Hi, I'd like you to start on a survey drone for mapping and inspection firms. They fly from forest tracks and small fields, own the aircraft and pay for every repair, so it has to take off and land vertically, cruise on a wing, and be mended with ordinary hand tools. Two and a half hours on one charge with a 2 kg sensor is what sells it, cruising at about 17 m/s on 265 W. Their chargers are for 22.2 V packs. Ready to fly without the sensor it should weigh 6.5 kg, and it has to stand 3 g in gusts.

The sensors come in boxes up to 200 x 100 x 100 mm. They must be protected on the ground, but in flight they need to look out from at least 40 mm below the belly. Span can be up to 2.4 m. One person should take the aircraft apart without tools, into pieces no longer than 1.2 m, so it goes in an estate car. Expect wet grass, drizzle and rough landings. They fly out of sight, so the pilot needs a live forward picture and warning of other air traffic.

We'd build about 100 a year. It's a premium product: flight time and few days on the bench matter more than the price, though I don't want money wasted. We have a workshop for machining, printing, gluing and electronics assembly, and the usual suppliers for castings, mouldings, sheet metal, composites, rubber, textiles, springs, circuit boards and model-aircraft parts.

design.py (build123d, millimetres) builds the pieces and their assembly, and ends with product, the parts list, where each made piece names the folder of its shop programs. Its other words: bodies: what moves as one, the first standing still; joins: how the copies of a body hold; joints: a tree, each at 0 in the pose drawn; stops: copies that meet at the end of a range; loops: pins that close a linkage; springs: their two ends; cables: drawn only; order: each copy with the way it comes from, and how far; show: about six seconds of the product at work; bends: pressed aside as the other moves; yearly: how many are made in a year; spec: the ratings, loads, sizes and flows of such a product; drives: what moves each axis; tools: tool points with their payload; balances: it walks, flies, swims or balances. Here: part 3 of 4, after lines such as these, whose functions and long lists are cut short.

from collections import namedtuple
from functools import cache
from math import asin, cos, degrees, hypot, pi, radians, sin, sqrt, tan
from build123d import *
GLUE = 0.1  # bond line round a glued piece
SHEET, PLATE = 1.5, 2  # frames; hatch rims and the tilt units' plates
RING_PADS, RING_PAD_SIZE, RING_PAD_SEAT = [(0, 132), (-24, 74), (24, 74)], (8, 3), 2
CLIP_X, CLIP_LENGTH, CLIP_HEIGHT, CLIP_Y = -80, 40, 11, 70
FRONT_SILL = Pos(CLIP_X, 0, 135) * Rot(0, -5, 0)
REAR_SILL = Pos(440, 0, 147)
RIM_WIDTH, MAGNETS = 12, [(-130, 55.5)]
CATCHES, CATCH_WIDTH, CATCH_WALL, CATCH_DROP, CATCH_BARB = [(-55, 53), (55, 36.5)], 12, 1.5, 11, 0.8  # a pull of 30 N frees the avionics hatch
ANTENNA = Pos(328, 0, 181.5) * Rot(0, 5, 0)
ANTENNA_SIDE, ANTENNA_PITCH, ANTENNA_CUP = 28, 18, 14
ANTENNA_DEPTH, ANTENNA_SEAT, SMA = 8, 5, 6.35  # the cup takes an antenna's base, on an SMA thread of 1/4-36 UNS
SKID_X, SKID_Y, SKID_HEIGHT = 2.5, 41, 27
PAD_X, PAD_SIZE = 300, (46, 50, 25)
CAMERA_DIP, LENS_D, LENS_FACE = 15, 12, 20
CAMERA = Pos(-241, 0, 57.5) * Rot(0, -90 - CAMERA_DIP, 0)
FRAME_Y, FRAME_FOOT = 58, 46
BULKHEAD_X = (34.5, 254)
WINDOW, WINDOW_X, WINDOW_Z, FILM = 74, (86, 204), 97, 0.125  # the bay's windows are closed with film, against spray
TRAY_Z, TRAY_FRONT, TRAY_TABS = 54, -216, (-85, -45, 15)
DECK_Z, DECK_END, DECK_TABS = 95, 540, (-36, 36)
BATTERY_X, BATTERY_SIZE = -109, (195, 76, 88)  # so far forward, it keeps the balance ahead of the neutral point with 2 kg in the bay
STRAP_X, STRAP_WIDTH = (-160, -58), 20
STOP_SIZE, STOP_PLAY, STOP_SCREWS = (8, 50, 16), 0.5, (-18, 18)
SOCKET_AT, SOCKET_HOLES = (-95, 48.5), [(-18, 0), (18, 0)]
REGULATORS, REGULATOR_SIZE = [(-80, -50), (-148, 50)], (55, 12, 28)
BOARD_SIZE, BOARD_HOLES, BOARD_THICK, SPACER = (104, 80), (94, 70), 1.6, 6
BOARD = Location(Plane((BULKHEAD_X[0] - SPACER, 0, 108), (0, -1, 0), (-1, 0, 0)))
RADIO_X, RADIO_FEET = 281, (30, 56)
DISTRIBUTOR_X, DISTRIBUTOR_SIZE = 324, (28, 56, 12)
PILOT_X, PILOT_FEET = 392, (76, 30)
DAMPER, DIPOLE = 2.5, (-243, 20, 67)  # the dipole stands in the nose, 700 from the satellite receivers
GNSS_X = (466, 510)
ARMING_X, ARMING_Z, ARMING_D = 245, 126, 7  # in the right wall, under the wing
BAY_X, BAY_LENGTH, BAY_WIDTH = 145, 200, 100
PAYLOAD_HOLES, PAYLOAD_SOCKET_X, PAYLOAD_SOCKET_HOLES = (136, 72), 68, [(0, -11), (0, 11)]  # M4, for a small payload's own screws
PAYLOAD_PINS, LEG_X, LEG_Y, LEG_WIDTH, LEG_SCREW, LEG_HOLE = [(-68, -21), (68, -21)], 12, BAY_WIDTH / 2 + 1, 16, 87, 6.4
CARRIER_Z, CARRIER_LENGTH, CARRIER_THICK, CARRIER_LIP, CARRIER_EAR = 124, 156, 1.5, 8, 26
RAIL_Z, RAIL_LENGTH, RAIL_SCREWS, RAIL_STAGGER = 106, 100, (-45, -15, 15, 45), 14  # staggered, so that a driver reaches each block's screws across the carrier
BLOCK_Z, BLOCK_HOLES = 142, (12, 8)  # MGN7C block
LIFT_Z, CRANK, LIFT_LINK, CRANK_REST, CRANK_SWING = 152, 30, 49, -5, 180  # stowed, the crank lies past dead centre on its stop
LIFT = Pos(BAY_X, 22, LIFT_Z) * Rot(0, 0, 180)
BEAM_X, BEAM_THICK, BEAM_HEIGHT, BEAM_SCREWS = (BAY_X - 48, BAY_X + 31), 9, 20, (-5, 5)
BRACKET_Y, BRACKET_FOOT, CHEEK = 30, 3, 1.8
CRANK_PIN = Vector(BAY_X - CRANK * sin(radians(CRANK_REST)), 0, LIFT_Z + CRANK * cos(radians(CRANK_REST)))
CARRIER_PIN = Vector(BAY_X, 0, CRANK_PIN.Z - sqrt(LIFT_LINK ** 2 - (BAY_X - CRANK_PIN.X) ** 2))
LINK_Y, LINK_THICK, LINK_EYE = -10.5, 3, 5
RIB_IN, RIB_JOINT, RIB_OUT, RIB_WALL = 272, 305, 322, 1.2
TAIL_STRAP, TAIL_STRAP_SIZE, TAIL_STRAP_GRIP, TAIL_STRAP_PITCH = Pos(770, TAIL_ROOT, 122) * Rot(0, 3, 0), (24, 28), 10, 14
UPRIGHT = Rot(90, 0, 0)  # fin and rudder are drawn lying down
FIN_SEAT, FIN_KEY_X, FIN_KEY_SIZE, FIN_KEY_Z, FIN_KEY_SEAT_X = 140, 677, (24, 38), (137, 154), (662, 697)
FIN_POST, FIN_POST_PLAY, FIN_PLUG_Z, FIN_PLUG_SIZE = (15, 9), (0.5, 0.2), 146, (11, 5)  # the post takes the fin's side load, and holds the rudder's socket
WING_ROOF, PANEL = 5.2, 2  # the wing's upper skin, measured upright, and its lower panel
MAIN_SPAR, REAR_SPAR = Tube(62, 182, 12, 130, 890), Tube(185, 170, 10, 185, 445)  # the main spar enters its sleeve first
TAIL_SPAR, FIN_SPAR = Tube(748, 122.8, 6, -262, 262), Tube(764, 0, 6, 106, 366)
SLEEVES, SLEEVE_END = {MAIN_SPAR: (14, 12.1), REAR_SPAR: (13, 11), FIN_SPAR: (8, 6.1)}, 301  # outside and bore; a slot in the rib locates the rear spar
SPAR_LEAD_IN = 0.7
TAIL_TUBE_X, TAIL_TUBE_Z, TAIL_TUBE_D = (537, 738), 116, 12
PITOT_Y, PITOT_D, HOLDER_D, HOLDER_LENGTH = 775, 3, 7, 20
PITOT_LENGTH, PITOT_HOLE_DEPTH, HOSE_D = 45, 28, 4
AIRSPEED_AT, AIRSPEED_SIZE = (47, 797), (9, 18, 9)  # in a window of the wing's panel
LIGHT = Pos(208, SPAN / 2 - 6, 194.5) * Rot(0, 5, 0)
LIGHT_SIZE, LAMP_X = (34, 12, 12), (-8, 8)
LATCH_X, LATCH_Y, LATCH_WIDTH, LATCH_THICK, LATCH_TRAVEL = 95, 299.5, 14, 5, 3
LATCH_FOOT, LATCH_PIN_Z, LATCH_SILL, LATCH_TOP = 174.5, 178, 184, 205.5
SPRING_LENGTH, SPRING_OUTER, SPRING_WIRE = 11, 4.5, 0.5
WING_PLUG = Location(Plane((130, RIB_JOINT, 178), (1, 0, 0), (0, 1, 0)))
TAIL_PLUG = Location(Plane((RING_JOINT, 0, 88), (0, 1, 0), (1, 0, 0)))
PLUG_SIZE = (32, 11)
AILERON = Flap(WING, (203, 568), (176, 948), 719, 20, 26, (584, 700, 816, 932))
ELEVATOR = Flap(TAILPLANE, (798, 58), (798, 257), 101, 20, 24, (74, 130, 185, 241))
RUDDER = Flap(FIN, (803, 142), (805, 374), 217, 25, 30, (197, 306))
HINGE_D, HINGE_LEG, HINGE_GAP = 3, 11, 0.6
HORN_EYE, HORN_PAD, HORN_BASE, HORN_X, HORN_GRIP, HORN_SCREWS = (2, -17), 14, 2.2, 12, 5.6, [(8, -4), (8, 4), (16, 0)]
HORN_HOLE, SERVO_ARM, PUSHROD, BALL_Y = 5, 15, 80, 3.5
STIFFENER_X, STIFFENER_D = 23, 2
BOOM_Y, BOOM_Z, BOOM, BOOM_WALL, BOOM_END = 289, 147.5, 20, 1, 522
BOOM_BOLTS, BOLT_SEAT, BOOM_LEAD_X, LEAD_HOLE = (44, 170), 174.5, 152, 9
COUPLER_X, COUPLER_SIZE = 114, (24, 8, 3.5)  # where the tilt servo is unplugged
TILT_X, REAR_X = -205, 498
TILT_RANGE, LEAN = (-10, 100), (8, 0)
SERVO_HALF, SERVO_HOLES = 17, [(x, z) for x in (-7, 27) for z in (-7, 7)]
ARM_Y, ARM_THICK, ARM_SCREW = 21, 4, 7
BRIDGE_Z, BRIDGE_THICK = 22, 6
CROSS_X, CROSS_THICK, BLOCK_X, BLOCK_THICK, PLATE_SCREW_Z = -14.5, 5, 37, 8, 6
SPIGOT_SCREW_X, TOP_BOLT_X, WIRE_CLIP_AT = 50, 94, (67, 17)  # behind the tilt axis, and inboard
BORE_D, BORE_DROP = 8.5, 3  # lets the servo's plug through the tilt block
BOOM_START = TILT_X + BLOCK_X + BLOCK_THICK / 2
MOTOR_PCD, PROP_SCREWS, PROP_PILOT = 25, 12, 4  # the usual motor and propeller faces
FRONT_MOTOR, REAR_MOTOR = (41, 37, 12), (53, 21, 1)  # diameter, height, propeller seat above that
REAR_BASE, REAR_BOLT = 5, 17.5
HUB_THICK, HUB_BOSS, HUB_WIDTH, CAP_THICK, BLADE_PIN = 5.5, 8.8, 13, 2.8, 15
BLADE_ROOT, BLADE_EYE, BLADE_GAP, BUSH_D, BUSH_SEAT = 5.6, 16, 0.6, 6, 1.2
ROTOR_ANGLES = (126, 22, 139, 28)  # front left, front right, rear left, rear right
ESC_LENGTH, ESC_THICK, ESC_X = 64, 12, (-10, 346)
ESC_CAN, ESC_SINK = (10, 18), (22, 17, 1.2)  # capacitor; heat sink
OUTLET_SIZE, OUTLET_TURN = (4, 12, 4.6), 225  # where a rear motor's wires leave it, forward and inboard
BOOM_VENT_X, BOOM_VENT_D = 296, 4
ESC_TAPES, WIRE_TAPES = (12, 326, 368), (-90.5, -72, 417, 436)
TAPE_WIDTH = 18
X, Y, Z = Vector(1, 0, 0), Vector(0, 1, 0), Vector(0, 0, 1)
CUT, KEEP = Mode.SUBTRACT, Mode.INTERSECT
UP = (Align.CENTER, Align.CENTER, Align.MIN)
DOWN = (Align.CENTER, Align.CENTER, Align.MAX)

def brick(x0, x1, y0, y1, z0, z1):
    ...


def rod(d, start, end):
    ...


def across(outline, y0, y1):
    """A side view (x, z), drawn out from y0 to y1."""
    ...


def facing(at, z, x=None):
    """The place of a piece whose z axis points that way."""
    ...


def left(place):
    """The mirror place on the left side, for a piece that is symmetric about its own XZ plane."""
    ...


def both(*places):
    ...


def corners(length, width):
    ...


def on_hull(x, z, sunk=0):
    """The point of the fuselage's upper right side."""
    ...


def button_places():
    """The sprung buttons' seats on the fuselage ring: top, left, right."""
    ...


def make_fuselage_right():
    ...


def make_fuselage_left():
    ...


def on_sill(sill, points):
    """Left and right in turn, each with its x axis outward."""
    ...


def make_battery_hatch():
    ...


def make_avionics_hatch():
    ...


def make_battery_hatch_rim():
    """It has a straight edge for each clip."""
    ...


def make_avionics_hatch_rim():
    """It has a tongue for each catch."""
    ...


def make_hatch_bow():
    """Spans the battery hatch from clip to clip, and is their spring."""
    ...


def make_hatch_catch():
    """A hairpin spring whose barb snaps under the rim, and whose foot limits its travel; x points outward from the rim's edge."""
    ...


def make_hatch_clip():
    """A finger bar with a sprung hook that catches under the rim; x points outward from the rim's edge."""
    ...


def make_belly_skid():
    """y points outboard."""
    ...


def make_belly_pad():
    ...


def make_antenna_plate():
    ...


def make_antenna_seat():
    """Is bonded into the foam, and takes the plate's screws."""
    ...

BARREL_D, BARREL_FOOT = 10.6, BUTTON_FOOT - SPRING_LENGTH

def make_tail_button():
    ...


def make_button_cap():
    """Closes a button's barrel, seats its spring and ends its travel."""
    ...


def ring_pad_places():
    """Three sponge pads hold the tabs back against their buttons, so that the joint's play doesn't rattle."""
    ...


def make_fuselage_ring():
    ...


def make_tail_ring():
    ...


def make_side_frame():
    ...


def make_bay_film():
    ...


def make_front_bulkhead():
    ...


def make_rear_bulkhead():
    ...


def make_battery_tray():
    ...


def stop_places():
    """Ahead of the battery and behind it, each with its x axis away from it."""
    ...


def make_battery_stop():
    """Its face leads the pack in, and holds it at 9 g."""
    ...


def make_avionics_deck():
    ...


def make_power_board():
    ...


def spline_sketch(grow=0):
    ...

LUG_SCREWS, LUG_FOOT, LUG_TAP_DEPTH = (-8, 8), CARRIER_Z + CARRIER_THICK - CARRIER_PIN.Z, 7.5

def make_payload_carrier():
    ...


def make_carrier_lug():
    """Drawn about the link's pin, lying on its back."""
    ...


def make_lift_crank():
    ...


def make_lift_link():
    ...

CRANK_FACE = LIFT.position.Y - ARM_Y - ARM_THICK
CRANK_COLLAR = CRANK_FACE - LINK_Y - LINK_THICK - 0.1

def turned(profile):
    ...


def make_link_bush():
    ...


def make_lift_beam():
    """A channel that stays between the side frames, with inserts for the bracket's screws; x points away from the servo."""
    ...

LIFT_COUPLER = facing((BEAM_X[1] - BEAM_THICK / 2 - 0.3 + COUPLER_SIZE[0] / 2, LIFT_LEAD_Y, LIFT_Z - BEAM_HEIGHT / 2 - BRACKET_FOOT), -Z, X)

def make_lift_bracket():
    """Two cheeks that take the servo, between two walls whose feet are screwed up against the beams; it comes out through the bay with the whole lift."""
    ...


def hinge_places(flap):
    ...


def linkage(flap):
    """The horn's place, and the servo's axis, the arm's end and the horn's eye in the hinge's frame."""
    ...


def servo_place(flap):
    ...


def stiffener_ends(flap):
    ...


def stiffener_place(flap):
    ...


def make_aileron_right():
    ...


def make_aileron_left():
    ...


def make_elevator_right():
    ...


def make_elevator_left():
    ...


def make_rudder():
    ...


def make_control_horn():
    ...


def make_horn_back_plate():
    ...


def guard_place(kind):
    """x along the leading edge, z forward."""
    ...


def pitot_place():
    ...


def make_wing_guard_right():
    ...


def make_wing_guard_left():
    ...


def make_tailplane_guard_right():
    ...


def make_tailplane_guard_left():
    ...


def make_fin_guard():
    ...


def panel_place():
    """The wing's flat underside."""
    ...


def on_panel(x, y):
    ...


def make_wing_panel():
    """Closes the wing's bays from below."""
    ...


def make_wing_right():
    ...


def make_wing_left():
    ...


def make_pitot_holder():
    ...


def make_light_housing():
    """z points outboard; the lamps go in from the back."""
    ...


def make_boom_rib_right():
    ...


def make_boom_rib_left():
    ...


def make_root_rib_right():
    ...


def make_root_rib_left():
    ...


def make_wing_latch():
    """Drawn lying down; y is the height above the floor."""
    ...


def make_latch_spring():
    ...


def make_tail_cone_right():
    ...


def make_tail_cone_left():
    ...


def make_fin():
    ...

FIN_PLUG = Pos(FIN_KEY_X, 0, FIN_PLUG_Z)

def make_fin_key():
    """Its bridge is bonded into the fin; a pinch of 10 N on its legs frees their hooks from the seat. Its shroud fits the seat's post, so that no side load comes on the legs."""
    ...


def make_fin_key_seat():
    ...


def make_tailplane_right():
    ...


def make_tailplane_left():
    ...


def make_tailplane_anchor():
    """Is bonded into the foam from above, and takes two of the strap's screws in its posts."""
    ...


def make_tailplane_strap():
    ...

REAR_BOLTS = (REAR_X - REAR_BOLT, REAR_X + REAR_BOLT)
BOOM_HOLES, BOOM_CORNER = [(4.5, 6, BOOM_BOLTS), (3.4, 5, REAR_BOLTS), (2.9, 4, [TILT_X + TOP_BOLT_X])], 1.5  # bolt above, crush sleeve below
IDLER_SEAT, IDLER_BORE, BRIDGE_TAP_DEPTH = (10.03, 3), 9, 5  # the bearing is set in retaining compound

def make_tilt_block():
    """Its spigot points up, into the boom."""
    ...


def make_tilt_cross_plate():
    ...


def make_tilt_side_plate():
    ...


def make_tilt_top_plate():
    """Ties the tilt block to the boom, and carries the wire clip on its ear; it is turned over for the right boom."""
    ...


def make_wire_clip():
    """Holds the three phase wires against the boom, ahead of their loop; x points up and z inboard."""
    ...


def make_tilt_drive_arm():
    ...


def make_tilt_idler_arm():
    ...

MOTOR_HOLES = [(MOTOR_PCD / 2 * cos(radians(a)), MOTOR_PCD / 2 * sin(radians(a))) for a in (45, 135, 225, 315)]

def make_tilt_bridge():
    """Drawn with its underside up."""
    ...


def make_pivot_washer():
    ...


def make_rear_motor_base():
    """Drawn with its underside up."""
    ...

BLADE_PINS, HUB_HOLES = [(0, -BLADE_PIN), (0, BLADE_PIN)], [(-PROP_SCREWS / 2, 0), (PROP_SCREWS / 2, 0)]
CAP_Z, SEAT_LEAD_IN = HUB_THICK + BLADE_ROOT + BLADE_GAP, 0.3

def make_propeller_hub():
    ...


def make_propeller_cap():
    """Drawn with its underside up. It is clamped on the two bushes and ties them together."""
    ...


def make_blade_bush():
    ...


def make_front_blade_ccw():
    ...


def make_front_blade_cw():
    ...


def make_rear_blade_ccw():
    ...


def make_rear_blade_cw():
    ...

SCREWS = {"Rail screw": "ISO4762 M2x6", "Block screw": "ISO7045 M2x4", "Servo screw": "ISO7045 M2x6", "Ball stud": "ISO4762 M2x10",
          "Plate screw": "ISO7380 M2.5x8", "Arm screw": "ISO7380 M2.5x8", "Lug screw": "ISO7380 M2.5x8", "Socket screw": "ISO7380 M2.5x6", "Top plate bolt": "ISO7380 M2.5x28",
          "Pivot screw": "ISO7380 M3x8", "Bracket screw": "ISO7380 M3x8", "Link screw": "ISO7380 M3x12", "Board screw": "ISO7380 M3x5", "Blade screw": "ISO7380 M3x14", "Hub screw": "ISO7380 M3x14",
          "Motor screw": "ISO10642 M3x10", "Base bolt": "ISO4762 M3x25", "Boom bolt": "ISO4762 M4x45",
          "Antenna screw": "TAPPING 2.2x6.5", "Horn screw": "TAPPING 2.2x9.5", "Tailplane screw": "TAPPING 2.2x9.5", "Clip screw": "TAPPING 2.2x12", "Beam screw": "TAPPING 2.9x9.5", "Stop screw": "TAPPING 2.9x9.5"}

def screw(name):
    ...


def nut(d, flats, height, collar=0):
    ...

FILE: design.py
def tube(outside, inside, length, lead_in=0):
    with BuildPart() as piece:
        Cylinder(outside / 2, length, align=UP)
        if lead_in:
            chamfer(piece.edges().group_by(Axis.Z)[0], lead_in)
        if inside:
            Hole(inside / 2)
    return piece.part


def boom_tube():
    """Carbon tube, which its supplier cuts and drills."""
    with BuildPart() as boom:
        with BuildSketch(Plane.YZ.offset(BOOM_START)):
            RectangleRounded(BOOM, BOOM, BOOM_CORNER)
            RectangleRounded(BOOM - 2 * BOOM_WALL, BOOM - 2 * BOOM_WALL, BOOM_CORNER - BOOM_WALL, mode=CUT)
        extrude(amount=BOOM_END - BOOM_START)
        for d, sleeve, places in BOOM_HOLES:
            with Locations([facing((x, 0, -BOOM / 2), -Z) for x in places]):
                CounterBoreHole(d / 2, (sleeve + GLUE) / 2, BOOM / 2)
        with Locations((TILT_X + SPIGOT_SCREW_X, 0, BOOM / 2)):
            Hole(1.45, 2 * BOOM_WALL)
        add(rod(LEAD_HOLE, (BOOM_LEAD_X, -BOOM, 0), (BOOM_LEAD_X, BOOM, 0)), mode=CUT)  # lets the tilt servo's plug through
        add(rod(BOOM_VENT_D, (BOOM_VENT_X, -BOOM, 0), (BOOM_VENT_X, BOOM, 0)), mode=CUT)
    return boom.part


def speed_controller():
    """Its supply enters at -x, past the capacitor."""
    (can, length), end = ESC_CAN, ESC_LENGTH / 2
    with BuildPart() as piece:
        add([Pos(can / 2 - 1, 0) * case(ESC_LENGTH - can + 2, BOOM, ESC_THICK), Pos(1, 0, ESC_THICK) * case(*ESC_SINK)])
        add(rod(can, (can / 2 - end, -length / 2, ESC_THICK / 2), (can / 2 - end, length / 2, ESC_THICK / 2)))
    return piece.part


def case(length, width, height, holes=(), d=2.5):
    """A unit's housing on z = 0, with tapped holes in its underside."""
    with BuildPart() as piece:
        with BuildSketch():
            RectangleRounded(length, width, min(3, width / 5))
        extrude(amount=height)
        for x, y in holes:
            add(rod(d, (x, y, 0), (x, y, 5)), mode=CUT)
    return piece.part


def thread(d, start, end, male=False):
    return {"male": male, "d": d, "pitch": {2: 0.4, 2.5: 0.45, 3: 0.5, 4: 0.7, SMA: 0.706}[d], "from": list(start), "to": list(end)}


def underside(holes, d=2.5, depth=5):
    return [thread(d, (x, y, 0), (x, y, depth)) for x, y in holes]


IDLER_END, IDLER_D = ARM_Y + ARM_THICK, 6
SERVO_THREADS = [thread(2, (x, s * SERVO_HALF, z), (x, s * (SERVO_HALF - 5), z)) for x, z in SERVO_HOLES for s in (-1, 1)] + [thread(3, (0, -IDLER_END, 0), (0, 7.5 - IDLER_END, 0))]
SPLINE_END = ARM_Y + ARM_THICK - 0.6
SPLINE_THREADS = [thread(3, (0, 0, SPLINE_END), (0, 0, SPLINE_END - 7))]


def bored(threads):
    return [rod(t["d"], t["from"], t["to"]) for t in threads]


def large_servo():
    """The shaft lies along +y. The steel idler shaft, along -y, carries its bearing on a plain journal; the screw in its end only retains it."""
    with BuildPart() as piece:
        add(brick(-10, 30, -SERVO_HALF, SERVO_HALF, -10, 10))
        fillet(piece.edges().filter_by(Axis.Y), 1.5)
        add([rod(8, (0, 0, 0), (0, 0.5 - ARM_Y, 0)), rod(7.2, (0, 0, 0), (0, IDLER_SEAT[1] - IDLER_END, 0)), rod(IDLER_D - 0.01, (0, 0, 0), (0, -IDLER_END, 0))])
        add([rod(8.1, (0, 9, 0), (0, SERVO_HALF, 0)), *bored(SERVO_THREADS)], mode=CUT)
    return piece.part


def large_servo_shaft():
    with BuildPart() as piece:
        add(rod(8, (0, 0, 9.05), (0, 0, ARM_Y)))
        add(Solid.extrude(Pos(0, 0, ARM_Y) * spline_sketch().face(), (0, 0, SPLINE_END - ARM_Y)))
        add(bored(SPLINE_THREADS), mode=CUT)
    return piece.part


def small_servo():
    with BuildPart() as piece:
        add([brick(-22.5, 6.5, -6, 6, -34, -4), brick(-28, 12, -6, 6, -12.5, -9.5)])
        add(rod(4.1, (0, 0, -10), (0, 0, -4)), mode=CUT)
    return piece.part


def small_servo_arm():
    with BuildPart() as piece:
        with BuildSketch():
            Circle(3.5)
            with Locations((SERVO_ARM / 2, 0)):
                SlotCenterToCenter(SERVO_ARM, 5.4)
            with Locations((SERVO_ARM, 0)):
                Circle(1.05, mode=CUT)
        extrude(amount=1, both=True)
        add(rod(4, (0, 0, -9.95), (0, 0, 0)))
    return piece.part


def link_ball():
    with BuildPart() as piece:
        Sphere(2.3)
        Cylinder(1.6, 2 * (BALL_Y - 1))
        Hole(1.03)
    return piece.part


def link_socket():
    with BuildPart() as piece:
        Cylinder(3.5, 2.6)
        add(rod(4, (2.8, 0, 0), (16, 0, 0)))
        Sphere(2.35, mode=CUT)
        add(rod(2, (8, 0, 0), (16, 0, 0)), mode=CUT)
    return piece.part


def hinge_fork():
    with BuildPart() as piece:
        Sphere(HINGE_D / 2 - 0.05, rotation=(90, 0, 0))
        add(rod(HINGE_D, (-HINGE_GAP - 0.2, 0, 0), (-HINGE_GAP - HINGE_LEG + 0.5, 0, 0)))
        add(brick(-1.3, 2, -0.55, 0.55, -2, 2), mode=CUT)
        add(rod(1, (0, -1, 0), (0, 1, 0)))
    return piece.part


def hinge_tongue():
    with BuildPart() as piece:
        add([rod(2.2, (0, -0.5, 0), (0, 0.5, 0)), brick(0, 2, -0.5, 0.5, -0.8, 0.8), rod(HINGE_D, (1.6, 0, 0), (HINGE_GAP + HINGE_LEG - 0.5, 0, 0))])
        add(rod(1.06, (0, -1, 0), (0, 1, 0)), mode=CUT)
    return piece.part


def motor_stator(d, height, neck):
    with BuildPart() as piece:
        Cylinder(d / 2, 6.5, align=UP)
        chamfer(piece.edges().group_by(Axis.Z)[0], 1.2)
        Cylinder(d / 2 - 3.3, height - 6.5, align=UP)
        if neck > 5:
            with Locations((0, 0, 3.6)), PolarLocations(d / 2, 18):
                Box(4, 3.2, 3.8, mode=CUT)
        else:
            with PolarLocations(d / 2, 1, OUTLET_TURN), Locations((0, 0, 1.7)):
                Box(2 * OUTLET_SIZE[0], *OUTLET_SIZE[1:], align=UP)
        add([rod(8.2, (0, 0, 0), (0, 0, 2.1)), rod(5.06, (0, 0, 0), (0, 0, height)), *bored(underside(MOTOR_HOLES, 3, 6))], mode=CUT)
    return piece.part


def seat_threads(d, height, neck):
    return [thread(3, (x, 0, height + neck), (x, 0, height + neck - 6)) for x in (-PROP_SCREWS / 2, PROP_SCREWS / 2)]


def motor_rotor(d, height, neck):
    r, top = d / 2, height + neck
    with BuildPart() as piece:
        add(turned([(0, 0.8), (4, 0.8), (4, 2), (2.5, 2), (2.5, height - 6.4), (7, height - 6.4), (7, height - 5), (r - 2.8, height - 5), (r - 2.8, 7.2), (r, 7.2), (r, height - 3.5),
                    (r - 2, height - 1.5), (9, height), (9, top), (PROP_PILOT / 2, top), (PROP_PILOT / 2, top + 4), (0, top + 4)]))
        if neck > 5:
            with BuildSketch(Plane.XY.offset(height - 6)):
                with PolarLocations(r - 6.5, 6):
                    RectangleRounded(7, 10, 3)
            extrude(amount=7, mode=CUT)
        add(bored(seat_threads(d, height, neck)), mode=CUT)
    return piece.part


def rail():
    with BuildPart() as piece:
        add(brick(-RAIL_LENGTH / 2, RAIL_LENGTH / 2, -3.5, 3.5, 0, 4.8))
        add([brick(-RAIL_LENGTH, RAIL_LENGTH, y - 0.6, y + 0.6, 2.6, 3.8) for y in (-3.5, 3.5)], mode=CUT)
        with Locations([(x, 0, 4.8) for x in RAIL_SCREWS]):
            CounterBoreHole(1.2, 2.1, 2.3)
    return piece.part


BLOCK_THREADS = [thread(2, (x, y, 8), (x, y, 5.5)) for y, x in corners(*BLOCK_HOLES)]


def rail_block():
    with BuildPart() as piece:
        add(brick(-11.25, 11.25, -8.5, 8.5, 1.5, 8))
        add([brick(-12, 12, -3.53, 3.53, z0, z1) for z0, z1 in ((0, 2.63), (3.77, 4.85))] + [brick(-12, 12, -2.93, 2.93, 0, 4), *bored(BLOCK_THREADS)], mode=CUT)
    return piece.part


def connector(z0, z1, nose):
    """One half of a keyed blind-mate connector; the halves meet at z = 0."""
    length, width = (v / 2 for v in PLUG_SIZE)
    grow = 0 if nose else 0.15
    with BuildPart() as piece:
        add(brick(-length, length, -width, width, z0, z1))
        with BuildSketch():
            Polygon((-13, -3.5), (10, -3.5), (13, 0), (10, 3.5), (-13, 3.5), align=None)
            if grow:
                offset(amount=grow)
        extrude(amount=-5.5 - grow, mode=Mode.ADD if nose else CUT)
    return piece.part


def fin_connector(nose):
    """One half of the rudder's blind-mate connector; the halves meet at z = 0."""
    grow = 0 if nose else 0.15
    with BuildPart() as piece:
        Box(*FIN_PLUG_SIZE, FIN_KEY_Z[1] - FIN_PLUG_Z if nose else FIN_PLUG_Z - FIN_KEY_Z[0], align=UP if nose else DOWN)
        Box(8.4 + 2 * grow, 2.6 + 2 * grow, 3.5 + grow, align=DOWN, mode=Mode.ADD if nose else CUT)
    return piece.part


def battery_socket():
    with BuildPart() as piece:
        add([case(43, 14, 6, SOCKET_HOLES), case(28, 14, 18)])
        add(brick(-12.05, 12.05, -5.05, 5.05, 6, 18), mode=CUT)
    return piece.part


def battery_plug():
    with BuildPart() as piece:
        add([brick(-12, 12, -5, 5, 6, 18), Pos(0, 0, 18) * case(28, 14, 20)])
    return piece.part


def autopilot():
    with BuildPart() as piece:
        add([case(95, 45, 17), case(38, 38, 39)])
    return piece.part


def payload_socket():
    """Its mouth faces down, through the carrier."""
    with BuildPart() as piece:
        add(case(12, 29, 8, PAYLOAD_SOCKET_HOLES))
        add(across([(-3.5, 0), (3.5, 0), (3.5, 6), (-3.5, 6)], -6, 6) - brick(2.5, 4, -1, 1, 0, 6), mode=CUT)
    return piece.part


def resistor():
    """It lies between the two lamps of a tip light, and its leads reach theirs."""
    reach = LAMP_X[1] - 1.5
    with BuildPart() as piece:
        add([rod(1.9, (-1.8, 0, 0), (1.8, 0, 0)), rod(0.45, (-reach, 0, 0), (reach, 0, 0))])
    return piece.part


def camera():
    with BuildPart() as piece:
        add([brick(-9.5, 9.5, -9.5, 9.5, -11.9, 7.9), rod(LENS_D, (0, 0, 0), (0, 0, LENS_FACE))])
    return piece.part


def thumb_screw():
    """A captive panel screw, whose retainer is clinched into the sheet; the sheet's outer face lies at z = 0. With no payload in the bay, its spring
    holds it back, clear of the payload's way; screwed home, its M4 tip stands 4.5 deep in the payload's side."""
    tip, shank = -CARRIER_THICK - 0.8, LEG_HOLE / 2
    return turned([(0, tip), (1.5, tip), (2, tip + 0.5), (2, -1), (shank, -1), (shank, 0), (4.5, 0), (4.5, 5.5), (6, 5.5), (6, 11), (5, 12), (0, 12)])


SMA_LENGTH = ANTENNA_DEPTH + SHEET
STANDOFF_THREADS = [thread(3, (0, 0, SPACER), (0, 0, SPACER - 4.5)), thread(3, (0, 0, 0), (0, 0, -6), True)]


def antenna_socket():
    """Its shoulder lies under the cup's floor, at z = 0; 6.4 of thread stand above its nut."""
    with BuildPart() as piece:
        with BuildSketch():
            RegularPolygon(4, 6, major_radius=False)
        extrude(amount=-2)
        add([rod(SMA, (0, 0, 0), (0, 0, SMA_LENGTH)), rod(4, (0, 0, 0), (0, 0, -10))])
        add(rod(4.6, (0, 0, SMA_LENGTH - 1.9), (0, 0, SMA_LENGTH)), mode=CUT)
    return piece.part


def standoff():
    """Its stud points down."""
    with BuildPart() as piece:
        with BuildSketch():
            RegularPolygon(2.75, 6, major_radius=False)
        extrude(amount=SPACER)
        add(rod(3, (0, 0, 0), (0, 0, -6)))
        add(bored(STANDOFF_THREADS[:1]), mode=CUT)
    return piece.part


def lamp():
    with BuildPart() as piece:
        add([turned([(0, 0), (1.9, 0), (1.9, 1), (1.5, 1), (1.5, 3.7), (1.1, 4.7), (0, 5.16)]), brick(-1.5, 1.5, -0.25, 0.25, -4, 0)])
    return piece.part


def grommet(wall):
    r = LEAD_HOLE / 2
    return turned([(1.7, -1.2), (r + 1.2, -1.2), (r + 1.2, 0), (r, 0), (r, wall), (r + 0.6, wall), (r, wall + 1.2), (1.7, wall + 1.2)])


def wrap(outline, thick, width):
    """A strap or tape round that outline."""
    with BuildPart() as piece:
        with BuildSketch():
            Polygon(*outline, align=None)
            offset(amount=thick)
            Polygon(*outline, align=None, mode=CUT)
        extrude(amount=width / 2, both=True)
    return piece.part


def tape(reach, half):
    side = BOOM / 2
    return wrap([(-side, -side), (side, -side), (side + reach, -half), (side + reach, half), (side, side), (-side, side)], 0.3, TAPE_WIDTH)


def copies(piece, places):
    return [place * piece for place in places]


# ---------------------------------------------------------------- places

HERE = Location()
SIDES = (-1, 1)
FLAPS = [AILERON, AILERON, ELEVATOR, ELEVATOR, RUDDER]
FLAP_NAMES = ["left aileron", "right aileron", "left elevator", "right elevator", "rudder"]
TILTS = [Pos(TILT_X, s * BOOM_Y, BOOM_Z) for s in SIDES]
CRADLES = [tilt * Rot(0, lean, 0) for tilt, lean in zip(TILTS, LEAN)]
REAR_BASES = [Pos(REAR_X, s * BOOM_Y, BOOM_Z + BOOM / 2 + REAR_BASE) for s in SIDES]
MOTORS = [cradle * Pos(0, 0, BRIDGE_Z + BRIDGE_THICK) for cradle in CRADLES] + REAR_BASES
ROTORS = [motor * Rot(0, 0, angle) for motor, angle in zip(MOTORS, ROTOR_ANGLES)]
HUBS = [rotor * Pos(0, 0, sum(size[1:])) for rotor, size in zip(ROTORS, (FRONT_MOTOR, FRONT_MOTOR, REAR_MOTOR, REAR_MOTOR))]
CRANK_WAY = (CRANK_PIN - Vector(BAY_X, 0, LIFT_Z)).normalized()
RAILS = [facing((BAY_X + s * RAIL_STAGGER, s * FRAME_Y, RAIL_Z), Y * -s, Z) for s in SIDES]
BLOCKS = [place * Pos(BLOCK_Z - RAIL_Z, 0, 0) for place in RAILS]
LINK_PINS = [facing((pin.X, CRANK_FACE, pin.Z), -Y) for pin in (CRANK_PIN, CARRIER_PIN)]
LINK_END = CRANK_COLLAR + LINK_THICK + 0.2
SHAFTS = [cradle * facing((0, 0, 0), Y, X) for cradle in CRADLES] + [facing(LIFT.position, -Y, CRANK_WAY)]
PIVOTS = [shaft * Pos(0, 0, ARM_Y + ARM_THICK) for shaft in SHAFTS] + [tilt * facing((0, -ARM_Y - ARM_THICK - 0.5, 0), -Y) for tilt in TILTS]
LAMP_HOUSING = LIGHT * facing((0, 0, 0), Y, X)
DECK_TOP, TRAY_TOP, CARRIER_TOP = DECK_Z + SHEET, TRAY_Z + SHEET, CARRIER_Z + CARRIER_THICK
UNIT_Z = DECK_TOP + DAMPER
LEGS = [facing((BAY_X - s * LEG_X, s * (LEG_Y + CARRIER_THICK), CARRIER_Z - LEG_SCREW), Y * s) for s in SIDES]
BRACKET_BOLTS = [facing((x, s * BRACKET_Y, LIFT_Z - BEAM_HEIGHT / 2), -Z) for x in BEAM_X for s in SIDES]
BUTTON_WAYS = (Z, -Y, Y)
WIRE_CLIPS = both(facing((TILT_X + WIRE_CLIP_AT[0], BOOM_Y - BOOM / 2, BOOM_Z), -Y, Z))


def on_flap(k, place):
    return [left(place), place, left(place), place, UPRIGHT * place][k]


def on_flaps(places):
    """The places that a function gives for each control surface, all five in turn."""
    return [on_flap(k, place) for k, flap in enumerate(FLAPS) for place in places(flap)]


def balls(flap):
    link = linkage(flap)
    return [link.frame * facing(end + Y * BALL_Y, Y, other - end) for end, other in ((link.arm, link.eye), (link.eye, link.arm))]


def on_tilts(*places):
    return [tilt * place for tilt in TILTS for place in places]


def on_cradles(*places):
    return [cradle * place for cradle in CRADLES for place in places]


def on_booms(xs, z, way=Z):
    return [facing((x, s * BOOM_Y, z), way) for s in SIDES for x in xs]


def blade_places(k):
    return [HUBS[k] * Rot(0, 0, turn) * Pos(0, BLADE_PIN, HUB_THICK + BLADE_ROOT / 2) for turn in (0, 180)]


def standing(y):
    """A plate drawn as a side view, with its first face at y."""
    return Pos(0, y, 0) * UPRIGHT


def along_y(spar, start):
    return facing((spar.x, start, spar.z), Y, X)


def stiffener(flap):
    a, b = stiffener_ends(flap)
    return tube(STIFFENER_D, 0, round((b - a).length - 1))


if __name__ == "__main__":
    magnets, blades = on_sill(FRONT_SILL, MAGNETS), [place for k in range(4) for place in blade_places(k)]
    board_holes = [BOARD * Pos(x, y) for x, y in corners(*BOARD_HOLES)]
    boom_bottom = BOOM_Z - BOOM / 2
    plate_top = BOOM / 2 + PLATE
    block_screws = [place * Pos(x, y, 8 + CARRIER_THICK) for place in BLOCKS for y, x in corners(*BLOCK_HOLES)]
    payload_holes = [Pos(BAY_X + x, y, CARRIER_Z) for x, y in corners(*PAYLOAD_HOLES)]
    assembly = Compound(children=[
        HERE * make_fuselage_left(),  # Fuselage left-1
        HERE * make_fuselage_right(),  # Fuselage right-1
        HERE * make_battery_hatch(),  # Battery hatch-1
        HERE * make_avionics_hatch(),  # Avionics hatch-1
        FRONT_SILL * Pos(0, 0, -PLATE) * make_battery_hatch_rim(),  # Battery hatch rim-1
        REAR_SILL * Pos(0, 0, -PLATE) * make_avionics_hatch_rim(),  # Avionics hatch rim-1
        *copies(make_hatch_clip(), on_sill(FRONT_SILL, [(0, CLIP_Y)])),  # Hatch clip
        HERE * make_hatch_bow(),  # Hatch bow-1
        *copies(make_hatch_catch(), on_sill(REAR_SILL, CATCHES)),  # Hatch catch
        *copies(tube(6, 0, 2), [place * Pos(0, 0, z) for z in (-2, 0) for place in magnets]),  # Hatch magnet
        *copies(make_belly_skid(), [Pos(SKID_X, -SKID_Y) * Rot(0, 0, 180), Pos(SKID_X, SKID_Y)]),  # Belly skid
        Pos(PAD_X, 0, 0) * make_belly_pad(),  # Belly pad-1
        ANTENNA * make_antenna_plate(),  # Antenna plate-1
        ANTENNA * Pos(0, 0, -PLATE) * make_antenna_seat(),  # Antenna seat-1
        ANTENNA * Pos(0, 0, -SMA_LENGTH) * antenna_socket(),  # Antenna socket-1
        ANTENNA * Pos(0, 0, -ANTENNA_DEPTH) * nut(SMA, 8, 1.6),  # Antenna nut-1
        *copies(screw("Antenna screw"), [ANTENNA * Pos(x, y) for x, y in corners(ANTENNA_PITCH, ANTENNA_PITCH)]),  # Antenna screw
        CAMERA * camera(),  # Pilot camera-1
        HERE * make_fuselage_ring(),  # Fuselage ring-1
        *copies(make_tail_button(), button_places()),  # Tail button
        *copies(make_button_cap(), [button * Pos(0, 0, BARREL_FOOT) for button in button_places()]),  # Button cap
        *copies(tube(RING_PAD_SIZE[0], 0, RING_PAD_SIZE[1]), ring_pad_places()),  # Ring pad
        *copies(connector(-10, 0, False), [*both(WING_PLUG), TAIL_PLUG]),  # Joint socket
        *copies(connector(0, 8, True), [*both(WING_PLUG), TAIL_PLUG]),  # Joint plug

        *copies(make_side_frame(), [standing(-FRAME_Y), standing(FRAME_Y + SHEET)]),  # Side frame
        facing((BULKHEAD_X[0], 0, 0), X, Y) * make_front_bulkhead(),  # Front bulkhead-1
        facing((BULKHEAD_X[1], 0, 0), X, Y) * make_rear_bulkhead(),  # Rear bulkhead-1
        *copies(make_bay_film(), [facing((x, s * (FRAME_Y + SHEET), WINDOW_Z), Y * s, X) for s in SIDES for x in WINDOW_X] + [facing((BULKHEAD_X[0] + SHEET, 0, WINDOW_Z), X, Y)]),  # Bay film
        Pos(0, 0, TRAY_Z) * make_battery_tray(),  # Battery tray-1
        *copies(make_battery_stop(), stop_places()),  # Battery stop
        *copies(screw("Stop screw"), [stop * facing((STOP_SIZE[0] / 2, y, -SHEET), -Z) for stop in stop_places() for y in STOP_SCREWS]),  # Stop screw
        Pos(0, 0, DECK_Z) * make_avionics_deck(),  # Avionics deck-1
        along_y(MAIN_SPAR, -SLEEVE_END) * tube(*SLEEVES[MAIN_SPAR], 2 * SLEEVE_END),  # Main spar sleeve-1
        along_y(REAR_SPAR, -SLEEVE_END) * tube(*SLEEVES[REAR_SPAR], 2 * SLEEVE_END),  # Rear spar sleeve-1
        Pos(BATTERY_X, 0, TRAY_TOP) * case(*BATTERY_SIZE),  # Battery-1
        *copies(wrap([(s * BATTERY_SIZE[1] / 2, z) for s, z in ((-1, TRAY_Z), (1, TRAY_Z), (1, TRAY_TOP + BATTERY_SIZE[2]), (-1, TRAY_TOP + BATTERY_SIZE[2]))], 1, STRAP_WIDTH),
                [facing((x, 0, 0), X, Y) for x in STRAP_X]),  # Battery strap
        Pos(*SOCKET_AT, TRAY_TOP) * battery_socket(),  # Battery socket-1
        Pos(*SOCKET_AT, TRAY_TOP) * battery_plug(),  # Battery plug-1
        BOARD * make_power_board(),  # Power board-1
        *copies(standoff(), [place * Pos(0, 0, -SPACER) for place in board_holes]),  # Board spacer
        *copies(screw("Board screw"), [place * Pos(0, 0, BOARD_THICK) for place in board_holes]),  # Board screw, thread lock
        *copies(nut(3, 5.5, 2.4, 1.6), [place * facing((0, 0, -SPACER - SHEET), -Z) for place in board_holes]),  # Board nut
        *copies(case(12, 12, DAMPER), [Pos(at + x, y, DECK_TOP) for at, feet in ((RADIO_X, RADIO_FEET), (PILOT_X, PILOT_FEET)) for x, y in corners(*feet)]),  # Damping pad
        Pos(PILOT_X, 0, UNIT_Z) * autopilot(),  # Autopilot-1
        Pos(RADIO_X, 0, UNIT_Z) * case(45, 70, 18),  # Radio-1
        Pos(*DIPOLE) * turned([(0, 0), (8, 0), (8, 4), (2.5, 4), (2.5, 48), (0, 48)]),  # Antenna-1
        *copies(case(40, 40, 12), [Pos(x, 0, DECK_TOP) for x in GNSS_X]),  # Satellite receiver
        *copies(case(*REGULATOR_SIZE), [Pos(*at, TRAY_TOP) for at in REGULATORS]),  # Servo regulator
        Pos(DISTRIBUTOR_X, 0, DECK_TOP) * case(*DISTRIBUTOR_SIZE),  # Servo distributor-1
        facing(on_hull(ARMING_X, ARMING_Z, -0.4), Y) * turned([(0, -10), (ARMING_D / 2, -10), (ARMING_D / 2, 0), (5, 0), (5, 2), (2.5, 2), (2.5, 5), (0, 5)]),  # Arming button-1
        *copies(screw("Socket screw"), [facing((SOCKET_AT[0] + x, SOCKET_AT[1], TRAY_Z), -Z) for x, y in SOCKET_HOLES]
                + [facing((BAY_X + PAYLOAD_SOCKET_X, y, CARRIER_Z), -Z) for x, y in PAYLOAD_SOCKET_HOLES]),  # Socket screw, thread lock

        *copies(make_lift_beam(), [Pos(x, 0, LIFT_Z) * Rot(0, 0, turn) for x, turn in zip(BEAM_X, (180, 0))]),  # Lift beam
        *copies(screw("Beam screw"), [facing((x, s * (FRAME_Y + SHEET), LIFT_Z + z), Y * s) for s in SIDES for x in BEAM_X for z in BEAM_SCREWS]),  # Beam screw
        *copies(turned([(1.5, -6), (2, -6), (2, 0), (1.5, 0)]), BRACKET_BOLTS),  # Beam insert
        HERE * make_lift_bracket(),  # Lift bracket-1
        *copies(screw("Bracket screw"), [bolt * Pos(0, 0, BRACKET_FOOT) for bolt in BRACKET_BOLTS]),  # Bracket screw, thread lock
        facing((BAY_X, CRANK_FACE + ARM_THICK, LIFT_Z), -Y, CRANK_WAY) * make_lift_crank(),  # Lift crank-1
        facing(CRANK_PIN + Y * (LINK_Y + LINK_THICK), -Y, CARRIER_PIN - CRANK_PIN) * make_lift_link(),  # Lift link-1
        *copies(make_link_bush(), LINK_PINS),  # Link bush
        *copies(screw("Link screw"), [pin * Pos(0, 0, LINK_END + 0.5) for pin in LINK_PINS]),  # Link screw, thread lock
        Pos(BAY_X, 0, CARRIER_Z) * make_payload_carrier(),  # Payload carrier-1
        Pos(BAY_X, 3, CARRIER_PIN.Z) * UPRIGHT * make_carrier_lug(),  # Carrier lug-1
        Pos(BAY_X + PAYLOAD_SOCKET_X, 0, CARRIER_TOP) * payload_socket(),  # Payload socket-1
        *copies(turned([(2, -0.9), (2.7, -0.9), (2.7, 0), (3.95, 0), (3.95, 2), (2, 2)]), [hole * Pos(0, 0, CARRIER_THICK) for hole in payload_holes]),  # Payload nut
        *copies(tube(12, 5.5, 2), [hole * Pos(0, 0, -2) for hole in payload_holes]),  # Payload pad
        *copies(turned([(0, -10), (1.2, -10), (2.02, -8), (2.02, CARRIER_THICK), (3, CARRIER_THICK), (3, 2), (0, 2)]), [Pos(BAY_X + x, y, CARRIER_Z) for x, y in PAYLOAD_PINS]),  # Payload pin
        *copies(thumb_screw(), LEGS),  # Thumb screw
        *copies(rail(), RAILS),  # Lift rail
        *copies(rail_block(), BLOCKS),  # Lift rail block
        *copies(screw("Rail screw"), [place * Pos(x, 0, 2.5) for place in RAILS for x in RAIL_SCREWS]),  # Rail screw, thread lock
        *copies(turned([(1, -1.4), (1.87, -1.4), (1.87, 0), (2.8, 0), (2.8, 1.5), (1, 1.5)]), [place * facing((x, 0, -SHEET), -Z) for place in RAILS for x in RAIL_SCREWS]),  # Rail nut
        *copies(tube(5, 2.2, 0.3), block_screws),  # Block washer
        *copies(screw("Block screw"), [place * Pos(0, 0, 0.3) for place in block_screws]),  # Block screw, thread lock

        HERE * make_boom_rib_left(),  # Boom rib left-1
        HERE * make_boom_rib_right(),  # Boom rib right-1
        *copies(make_wing_latch(), [Pos(LATCH_X, 0, 0) * standing(s * LATCH_Y + LATCH_THICK / 2) for s in SIDES]),  # Wing latch

        *copies(make_latch_spring(), both(Pos(LATCH_X, LATCH_Y, LATCH_FOOT - SPRING_LENGTH)) + [button * Pos(0, 0, BARREL_FOOT) for button in button_places()]),  # Latch spring
        *copies(tube(2, 0, 12), both(facing((LATCH_X, RIB_JOINT - 12, LATCH_PIN_Z), Y, X))),  # Latch pin
        *copies(boom_tube(), [Pos(0, s * BOOM_Y, BOOM_Z) for s in SIDES]),  # Boom
        *copies(tube(6, 4.2, BOOM - BOOM_WALL), on_booms(BOOM_BOLTS, boom_bottom)),  # Boom sleeve
        *copies(tube(5, 3.2, BOOM - BOOM_WALL), on_booms(REAR_BOLTS, boom_bottom)),  # Base sleeve
        *copies(tube(4, 2.7, BOOM - BOOM_WALL), on_tilts(Pos(TOP_BOLT_X, 0, -BOOM / 2))),  # Top plate sleeve
        *copies(grommet(BOOM_WALL), both(facing((BOOM_LEAD_X, BOOM_Y - BOOM / 2, BOOM_Z), Y, X))),  # Boom grommet
        *copies(case(*COUPLER_SIZE), [*both(facing((COUPLER_X, BOOM_Y - BOOM / 2, BOOM_Z), -Y, X)), LIFT_COUPLER]),  # Servo coupler
        *copies(turned([(1.5, -1.5), (BORE_D / 2 + 1, -1.5), (BORE_D / 2 + 1, 0), (BORE_D / 2 + 0.15, 0), (BORE_D / 2 + 0.15, 5), (BORE_D / 2 - 0.5, 6), (1.5, 6)]),
                on_tilts(facing((BLOCK_X - BLOCK_THICK / 2, 0, -BORE_DROP), X))),  # Lead sleeve
        *copies(screw("Boom bolt"), on_booms(BOOM_BOLTS, BOLT_SEAT + 0.8)),  # Boom bolt
        *copies(tube(9, 4.3, 0.8), on_booms(BOOM_BOLTS, boom_bottom, -Z) + on_booms(BOOM_BOLTS, BOLT_SEAT)),  # Boom washer
        *copies(nut(4, 7, 3.2, 1.8), on_booms(BOOM_BOLTS, boom_bottom - 0.8, -Z)),  # Boom nut
        *copies(speed_controller(), both(facing((ESC_X[0], BOOM_Y - BOOM / 2, BOOM_Z), -Y, -X))),  # Front speed controller
        *copies(speed_controller(), both(facing((ESC_X[1], BOOM_Y - BOOM / 2, BOOM_Z), -Y, X))),  # Rear speed controller
        *copies(tape(ESC_THICK, BOOM / 2), both(*[facing((x, BOOM_Y, BOOM_Z), X, -Y) for x in ESC_TAPES])),  # Controller tape
        *copies(tape(3.6, 7.5), both(*[facing((x, BOOM_Y, BOOM_Z), X, -Y) for x in WIRE_TAPES])),  # Wire tape

        *copies(large_servo(), [*TILTS, LIFT]),  # Large servo
        *copies(large_servo_shaft(), SHAFTS),  # Large servo shaft
        *copies(screw("Servo screw"), on_tilts(*[facing((x, s * (SERVO_HALF + PLATE), z), Y * s) for s in SIDES for x, z in SERVO_HOLES])
                + [LIFT * facing((x, s * (SERVO_HALF + CHEEK), z), Y * s) for s in SIDES for x, z in SERVO_HOLES]),  # Servo screw, thread lock
        *copies(make_tilt_side_plate(), on_tilts(standing(-SERVO_HALF), standing(SERVO_HALF + PLATE))),  # Tilt side plate
        *copies(make_tilt_cross_plate(), on_tilts(facing((CROSS_X - CROSS_THICK / 2, 0, 0), X, Y))),  # Tilt cross plate
        *copies(make_tilt_block(), on_tilts(facing((BLOCK_X - BLOCK_THICK / 2, 0, 0), X, Y))),  # Tilt block
        *copies(make_tilt_top_plate(), [TILTS[0] * Pos(0, 0, BOOM / 2), TILTS[1] * Pos(0, 0, plate_top) * Rot(180, 0, 0)]),  # Tilt top plate
        *copies(make_wire_clip(), WIRE_CLIPS),  # Wire clip
        *copies(screw("Clip screw"), [clip * facing((plate_top, 0, WIRE_CLIP_AT[1] - BOOM / 2), X) for clip in WIRE_CLIPS]),  # Clip screw
        *copies(screw("Plate screw"), on_tilts(*[facing((x, s * (SERVO_HALF + PLATE), t * PLATE_SCREW_Z), Y * s) for s in SIDES for x in (CROSS_X, BLOCK_X) for t in SIDES],
                                               Pos(BLOCK_X, 0, plate_top), Pos(SPIGOT_SCREW_X, 0, plate_top))),  # Plate screw, thread lock
        *copies(screw("Arm screw"), on_cradles(*[facing((t * ARM_SCREW, s * (ARM_Y + ARM_THICK), BRIDGE_Z + BRIDGE_THICK / 2), Y * s) for s in SIDES for t in SIDES])),  # Arm screw, thread lock
        *copies(screw("Lug screw"), [facing((BAY_X + x, 0, CARRIER_Z), -Z) for x in LUG_SCREWS]),  # Lug screw, thread lock
        *copies(screw("Top plate bolt"), on_tilts(Pos(TOP_BOLT_X, 0, plate_top))),  # Top plate bolt
        *copies(tube(6, 2.7, 0.5), on_tilts(facing((TOP_BOLT_X, 0, -BOOM / 2), -Z))),  # Top plate washer
        *copies(nut(2.5, 5, 2, 0.75), on_tilts(facing((TOP_BOLT_X, 0, -BOOM / 2 - 0.5), -Z))),  # Top plate nut
        *copies(make_tilt_drive_arm(), on_cradles(standing(ARM_Y + ARM_THICK))),  # Tilt drive arm
        *copies(make_tilt_idler_arm(), on_cradles(standing(-ARM_Y))),  # Tilt idler arm
        *copies(tube(7.2, IDLER_D, 3), on_cradles(standing(-ARM_Y - 1))),  # Idler bearing inner
        *copies(tube(10, 7.3, 3), on_cradles(standing(-ARM_Y - 1))),  # Idler bearing outer
        *copies(make_pivot_washer(), PIVOTS),  # Pivot washer
        *copies(screw("Pivot screw"), [pivot * Pos(0, 0, 1) for pivot in PIVOTS]),  # Pivot screw, thread lock
        *copies(make_tilt_bridge(), [motor * facing((0, 0, 0), -Z, Y) for motor in MOTORS[:2]]),  # Tilt bridge
        *copies(make_rear_motor_base(), [base * Rot(180, 0, 0) for base in REAR_BASES]),  # Rear motor base
        *copies(screw("Base bolt"), on_booms(REAR_BOLTS, boom_bottom - 0.5, -Z)),  # Base bolt, thread lock
        *copies(tube(7, 3.2, 0.5), on_booms(REAR_BOLTS, boom_bottom, -Z) + [pin * Pos(0, 0, LINK_END) for pin in LINK_PINS]),  # Washer
        *copies(screw("Motor screw"), [motor * facing((x, y, -depth), -Z) for motor, depth in zip(MOTORS, (BRIDGE_THICK, BRIDGE_THICK, REAR_BASE, REAR_BASE)) for x, y in MOTOR_HOLES]),  # Motor screw, thread lock
        *copies(motor_stator(*FRONT_MOTOR), MOTORS[:2]),  # Front motor stator
        *copies(motor_rotor(*FRONT_MOTOR), ROTORS[:2]),  # Front motor rotor
        *copies(motor_stator(*REAR_MOTOR), [MOTORS[2] * Rot(0, 0, -90), MOTORS[3]]),  # Rear motor stator
        *copies(motor_rotor(*REAR_MOTOR), ROTORS[2:]),  # Rear motor rotor
        *copies(make_propeller_hub(), HUBS),  # Propeller hub
        *copies(make_propeller_cap(), [hub * Pos(0, 0, CAP_Z + CAP_THICK) * Rot(0, 180, 0) for hub in HUBS]),  # Propeller cap
        *copies(screw("Hub screw"), [hub * Pos(x, y, HUB_BOSS) for hub in HUBS for x, y in HUB_HOLES]),  # Hub screw, thread lock
        *copies(make_blade_bush(), [place * Pos(0, 0, -BLADE_ROOT / 2 - BUSH_SEAT) for place in blades]),  # Blade bush
        *copies(tube(12, 6.4, BLADE_GAP), [place * Pos(0, 0, BLADE_ROOT / 2) for place in blades]),  # Blade washer
        *copies(screw("Blade screw"), [place * Pos(0, 0, BLADE_ROOT / 2 + BLADE_GAP + CAP_THICK) for place in blades]),  # Blade screw, thread lock
        *copies(make_front_blade_cw(), blade_places(0)),  # Front blade CW
        *copies(make_front_blade_ccw(), blade_places(1)),  # Front blade CCW
        *copies(make_rear_blade_ccw(), blade_places(2)),  # Rear blade CCW
        *copies(make_rear_blade_cw(), blade_places(3)),  # Rear blade CW

        HERE * make_wing_left(),  # Wing left-1
        HERE * make_wing_right(),  # Wing right-1
        *copies(make_wing_panel(), [left(panel_place() * Pos(0, 0, PANEL) * Rot(180, 0, 0)), panel_place()]),  # Wing panel
        HERE * make_root_rib_left(),  # Root rib left-1
        HERE * make_root_rib_right(),  # Root rib right-1
        *copies(tube(MAIN_SPAR.d, MAIN_SPAR.d - 2, MAIN_SPAR.end - MAIN_SPAR.start, SPAR_LEAD_IN), both(along_y(MAIN_SPAR, MAIN_SPAR.start))),  # Main spar
        *copies(tube(REAR_SPAR.d, REAR_SPAR.d - 2, REAR_SPAR.end - REAR_SPAR.start, SPAR_LEAD_IN), both(along_y(REAR_SPAR, REAR_SPAR.start))),  # Rear spar
        left(guard_place("wing")) * make_wing_guard_left(),  # Wing guard left-1
        guard_place("wing") * make_wing_guard_right(),  # Wing guard right-1
        *copies(make_pitot_holder(), both(pitot_place())),  # Pitot holder
        *copies(tube(PITOT_D, 1.6, PITOT_LENGTH), both(pitot_place() * Pos(0, 0, -6))),  # Pitot tube
        *copies(case(*AIRSPEED_SIZE), both(panel_place() * Pos(*on_panel(*AIRSPEED_AT)))),  # Airspeed sensor
        *copies(make_light_housing(), both(LAMP_HOUSING)),  # Light housing
        *copies(lamp(), both(*[LAMP_HOUSING * Pos(x, 0, -0.4) for x in LAMP_X])),  # Tip lamp
        *copies(resistor(), both(LAMP_HOUSING * Pos(0, 0, -2.4))),  # Lamp resistor
        HERE * make_aileron_left(),  # Aileron left-1
        HERE * make_aileron_right(),  # Aileron right-1

        HERE * make_tail_ring(),  # Tail ring-1
        HERE * make_tail_cone_left(),  # Tail cone left-1
        HERE * make_tail_cone_right(),  # Tail cone right-1
        facing((TAIL_TUBE_X[0], 0, TAIL_TUBE_Z), X) * tube(TAIL_TUBE_D, TAIL_TUBE_D - 2, TAIL_TUBE_X[1] - TAIL_TUBE_X[0], SPAR_LEAD_IN),  # Tail tube-1
        along_y(TAIL_SPAR, TAIL_SPAR.start) * tube(TAIL_SPAR.d, TAIL_SPAR.d - 2, TAIL_SPAR.end - TAIL_SPAR.start),  # Tailplane spar-1
        UPRIGHT * along_y(FIN_SPAR, FIN_SPAR.start) * tube(FIN_SPAR.d, FIN_SPAR.d - 2, FIN_SPAR.end - FIN_SPAR.start, SPAR_LEAD_IN),  # Fin spar-1
        UPRIGHT * along_y(FIN_SPAR, FIN_SPAR.start) * tube(*SLEEVES[FIN_SPAR], FIN_SEAT - FIN_SPAR.start),  # Fin spar sleeve-1
        HERE * make_tailplane_left(),  # Tailplane left-1
        HERE * make_tailplane_right(),  # Tailplane right-1
        left(guard_place("tail")) * make_tailplane_guard_left(),  # Tailplane guard left-1
        guard_place("tail") * make_tailplane_guard_right(),  # Tailplane guard right-1
        *copies(make_tailplane_anchor(), both(*[TAIL_STRAP * Pos(0, s * TAIL_STRAP_PITCH / 2, 0) for s in SIDES])),  # Tailplane anchor
        *copies(make_tailplane_strap(), both(TAIL_STRAP)),  # Tailplane strap
        *copies(screw("Tailplane screw"), both(*[TAIL_STRAP * facing((x, y, -TAIL_STRAP_GRIP / 2 - PLATE), -Z) for x, y in corners(TAIL_STRAP_PITCH, TAIL_STRAP_PITCH)])),  # Tailplane screw
        HERE * make_elevator_left(),  # Elevator left-1
        HERE * make_elevator_right(),  # Elevator right-1
        UPRIGHT * make_fin(),  # Fin-1
        UPRIGHT * guard_place("fin") * make_fin_guard(),  # Fin guard-1
        UPRIGHT * make_rudder(),  # Rudder-1
        HERE * make_fin_key(),  # Fin key-1
        HERE * make_fin_key_seat(),  # Fin key seat-1
        FIN_PLUG * fin_connector(False),  # Fin socket-1
        FIN_PLUG * fin_connector(True),  # Fin plug-1

        *copies(stiffener(AILERON), both(stiffener_place(AILERON))),  # Aileron stiffener
        *copies(stiffener(ELEVATOR), both(stiffener_place(ELEVATOR))),  # Elevator stiffener
        UPRIGHT * stiffener_place(RUDDER) * stiffener(RUDDER),  # Rudder stiffener-1
        *copies(hinge_fork(), on_flaps(hinge_places)),  # Hinge fork
        *copies(hinge_tongue(), on_flaps(hinge_places)),  # Hinge tongue
        *copies(make_control_horn(), on_flaps(lambda flap: [linkage(flap).horn])),  # Control horn
        *copies(make_horn_back_plate(), on_flaps(lambda flap: [linkage(flap).horn])),  # Horn back plate
        *copies(screw("Horn screw"), on_flaps(lambda flap: [linkage(flap).horn * facing((x, y, -HORN_GRIP / 2 - HORN_BASE), -Z) for x, y in HORN_SCREWS])),  # Horn screw
        *copies(small_servo(), on_flaps(lambda flap: [servo_place(flap)])),  # Surface servo
        *copies(small_servo_arm(), on_flaps(lambda flap: [servo_place(flap) * Rot(0, 0, 90)])),  # Surface servo arm
        *copies(link_ball(), on_flaps(balls)),  # Link ball
        *copies(link_socket(), on_flaps(balls)),  # Link socket
        *copies(rod(2, (0, 0, 0), (0, 0, 20 - PUSHROD)), on_flaps(lambda flap: [balls(flap)[0] * facing((10, 0, 0), -X, Z)])),  # Pushrod
        *copies(nut(2, 4, 1.6), on_flaps(lambda flap: [ball * facing((16, 0, 0), X, Y) for ball in balls(flap)])),  # Pushrod nut
        *copies(screw("Ball stud"), on_flaps(lambda flap: [ball * Pos(0, 0, BALL_Y - 1) for ball in balls(flap)])),  # Ball stud, thread lock
        *copies(nut(2, 4, 1.6), on_flaps(lambda flap: [ball * Pos(0, 0, -BALL_Y - 2.6) for ball in balls(flap)])),  # Ball nut
    ])


# ---------------------------------------------------------------- the product

def made(material, finish, *names, **more):
    return {name: {"folder": name.lower().replace(" ", "_"), "material": material, "finish": finish, **more} for name in names}


def bought(what, grams, finish, **more):
    return {"bought": what, "grams": grams, "finish": finish, **more}


def carbon(what, grams):
    return bought(what, grams, "black plastic", material="carbon fibre")


# These get thread locker, of a kind that doesn't crack plastics; the other machine screws have lock nuts
LOCKED = ("Rail screw", "Block screw", "Bracket screw", "Board screw", "Servo screw", "Ball stud", "Plate screw", "Arm screw", "Lug screw", "Socket screw", "Pivot screw", "Link screw",
          "Blade screw", "Hub screw", "Motor screw", "Base bolt")


def called(name):
    return f"{name}, thread lock" if name in LOCKED else name


def n(name, *numbers):
    return [f"{called(name)}-{k}" for k in numbers or (1,)]


def lot(name, k, each):
    """The copies that belong to the k-th of several like units."""
    return n(name, *range(k * each + 1, (k + 1) * each + 1))


def put(names, way=None, travel=40, **more):
    return {"put": [names] if isinstance(names, str) else names, **({"from": [round(v, 5) for v in way], "travel": travel} if way else {}), **more}


def group(name, *steps):
    return {"group": name, "steps": list(steps)}


def glued(base, *others):
    return [[other, base, "glue"] for other in others]


def hinge(name, on, at, axis, span=None):
    return {"name": name, "type": "hinge", "on": on, "moves": name, "at": list(at), "axis": list(axis), **({"range": span} if span else {})}


HANDS = ("left", "right")
ROTOR_NAMES = ["front left rotor", "front right rotor", "rear left rotor", "rear right rotor"]
BLADES = ["Front blade CW", "Front blade CCW", "Rear blade CCW", "Rear blade CW"]
STATORS, BELLS = (n(f"Front motor {part}", 1, 2) + n(f"Rear motor {part}", 1, 2) for part in ("stator", "rotor"))
SURFACES = ["Aileron left-1", "Aileron right-1", "Elevator left-1", "Elevator right-1", "Rudder-1"]
CARRIERS = ["Wing left-1", "Wing right-1", "Tailplane left-1", "Tailplane right-1", "Fin-1"]
STIFFENERS = n("Aileron stiffener", 1, 2) + n("Elevator stiffener", 1, 2) + n("Rudder stiffener")
HINGES = [range(4 * k + 1, 4 * k + 1 + len(flap.hinges)) for k, flap in enumerate(FLAPS)]
LARGE_SERVO = "double-shaft servo 30 kg cm 7.4 V, steel gears and 6 mm steel idler shaft, with magnetic encoder"
SMALL_SERVO = "12 mm wing servo 4 kg cm 7.4 V with potentiometer and arm"
FRONT_OUTRUNNER, REAR_OUTRUNNER = "brushless outrunner motor 3520 500 KV 22.2 V 1000 W, 1200 W for 30 s", "brushless outrunner motor 4612 400 KV 22.2 V 700 W, 850 W for 30 s"
IDLER_BEARING = "ball bearing MR106ZZ 6 x 10 x 3"

pieces = {
    **made("foam", "white plastic", "Fuselage left", "Fuselage right", "Battery hatch", "Avionics hatch", "Wing left", "Wing right", "Wing panel", "Aileron left", "Aileron right",
           "Tail cone left", "Tail cone right", "Tailplane left", "Tailplane right", "Elevator left", "Elevator right", "Fin", "Rudder"),
    **made("foam", "black plastic", "Belly skid", "Belly pad"),
    **made("PC", "black plastic", "Side frame", "Front bulkhead", "Rear bulkhead", "Battery tray", "Avionics deck", "Battery hatch rim", "Avionics hatch rim"),
    **made("PC", "#202020 plastic", "Wing guard left", "Wing guard right", "Tailplane guard left", "Tailplane guard right", "Fin guard"),
    **made("PA12", "#2a2a2a plastic", "Boom rib left", "Boom rib right", "Root rib left", "Root rib right", "Fuselage ring", "Tail ring", "Hatch clip", "Antenna plate",
           "Antenna seat", "Hatch bow", "Button cap", "Battery stop", "Light housing", "Fin key", "Fin key seat", "Lift beam", "Lift bracket", "Wire clip"),
    **made("PA12", "#2a2a2a plastic", "Hatch catch", flexible=True),
    **made("PET", "clear", "Bay film"),
    **made("PA12", "white plastic", "Control horn", "Horn back plate", "Tailplane anchor", "Tailplane strap"),
    **made("phenolic laminate", "black plastic", "Tilt side plate", "Tilt top plate"),
    **made("aluminium 6061-T6", "black anodised", "Tilt block", "Tilt cross plate", "Tilt drive arm", "Tilt idler arm", "Tilt bridge", "Rear motor base", "Propeller hub", "Propeller cap", "Pitot holder"),
    **made("aluminium 6061-T6", "aluminium", "Wing latch", "Tail button", "Pivot washer", "Lift crank", "Carrier lug"),
    **made("aluminium 5052-H32", "aluminium", "Payload carrier"),
    **made("acetal (POM)", "black plastic", "Lift link"),
    **made("stainless steel 303", "stainless steel", "Link bush", "Blade bush"),
    **made("stainless steel 304", "stainless steel", "Latch spring"),
    **made("PA6-GF30", "black plastic", *BLADES),
    **made("FR4", "green plastic", "Power board"),
    **{called(name): {"bought": size, "finish": "stainless steel"} for name, size in SCREWS.items()},
    **{name: {"bought": size, "finish": "stainless steel"} for name, size in {
        "Ball nut": "ISO4032 M2", "Pushrod nut": "ISO4032 M2", "Top plate nut": "ISO10511 M2.5", "Board nut": "ISO10511 M3", "Boom nut": "ISO10511 M4", "Payload nut": "CLINCH M4",
        "Block washer": "ISO7089 M2", "Top plate washer": "ISO7089 M2.5", "Washer": "ISO7089 M3", "Boom washer": "ISO7089 M4",
        "Latch pin": "ISO2338 2x12", "Pushrod": "ROD M2x60"}.items()},
    # Its drag of 0.05 N m holds a blade at rest, and lets the spinning blade straighten to within 0.3 degrees; drawn flat, at its working height
    "Blade washer": bought("wave spring washer 6.4 x 12 x 0.15, free height 1.4, 20 N at 0.6", 0.1, "stainless steel", material="stainless steel 304", flexible=True),
    "Idler bearing inner": bought(IDLER_BEARING, 0.3, "steel"), "Idler bearing outer": bought(IDLER_BEARING, 0.6, "steel"),
    "Beam insert": {"bought": "INSERT M3x6", "finish": "brass"},
    "Rail nut": bought("broaching nut M2 for plastic sheet", 0.3, "stainless steel", material="stainless steel 303", threads=[thread(2, (0, 0, -1.4), (0, 0, 1.5))]),
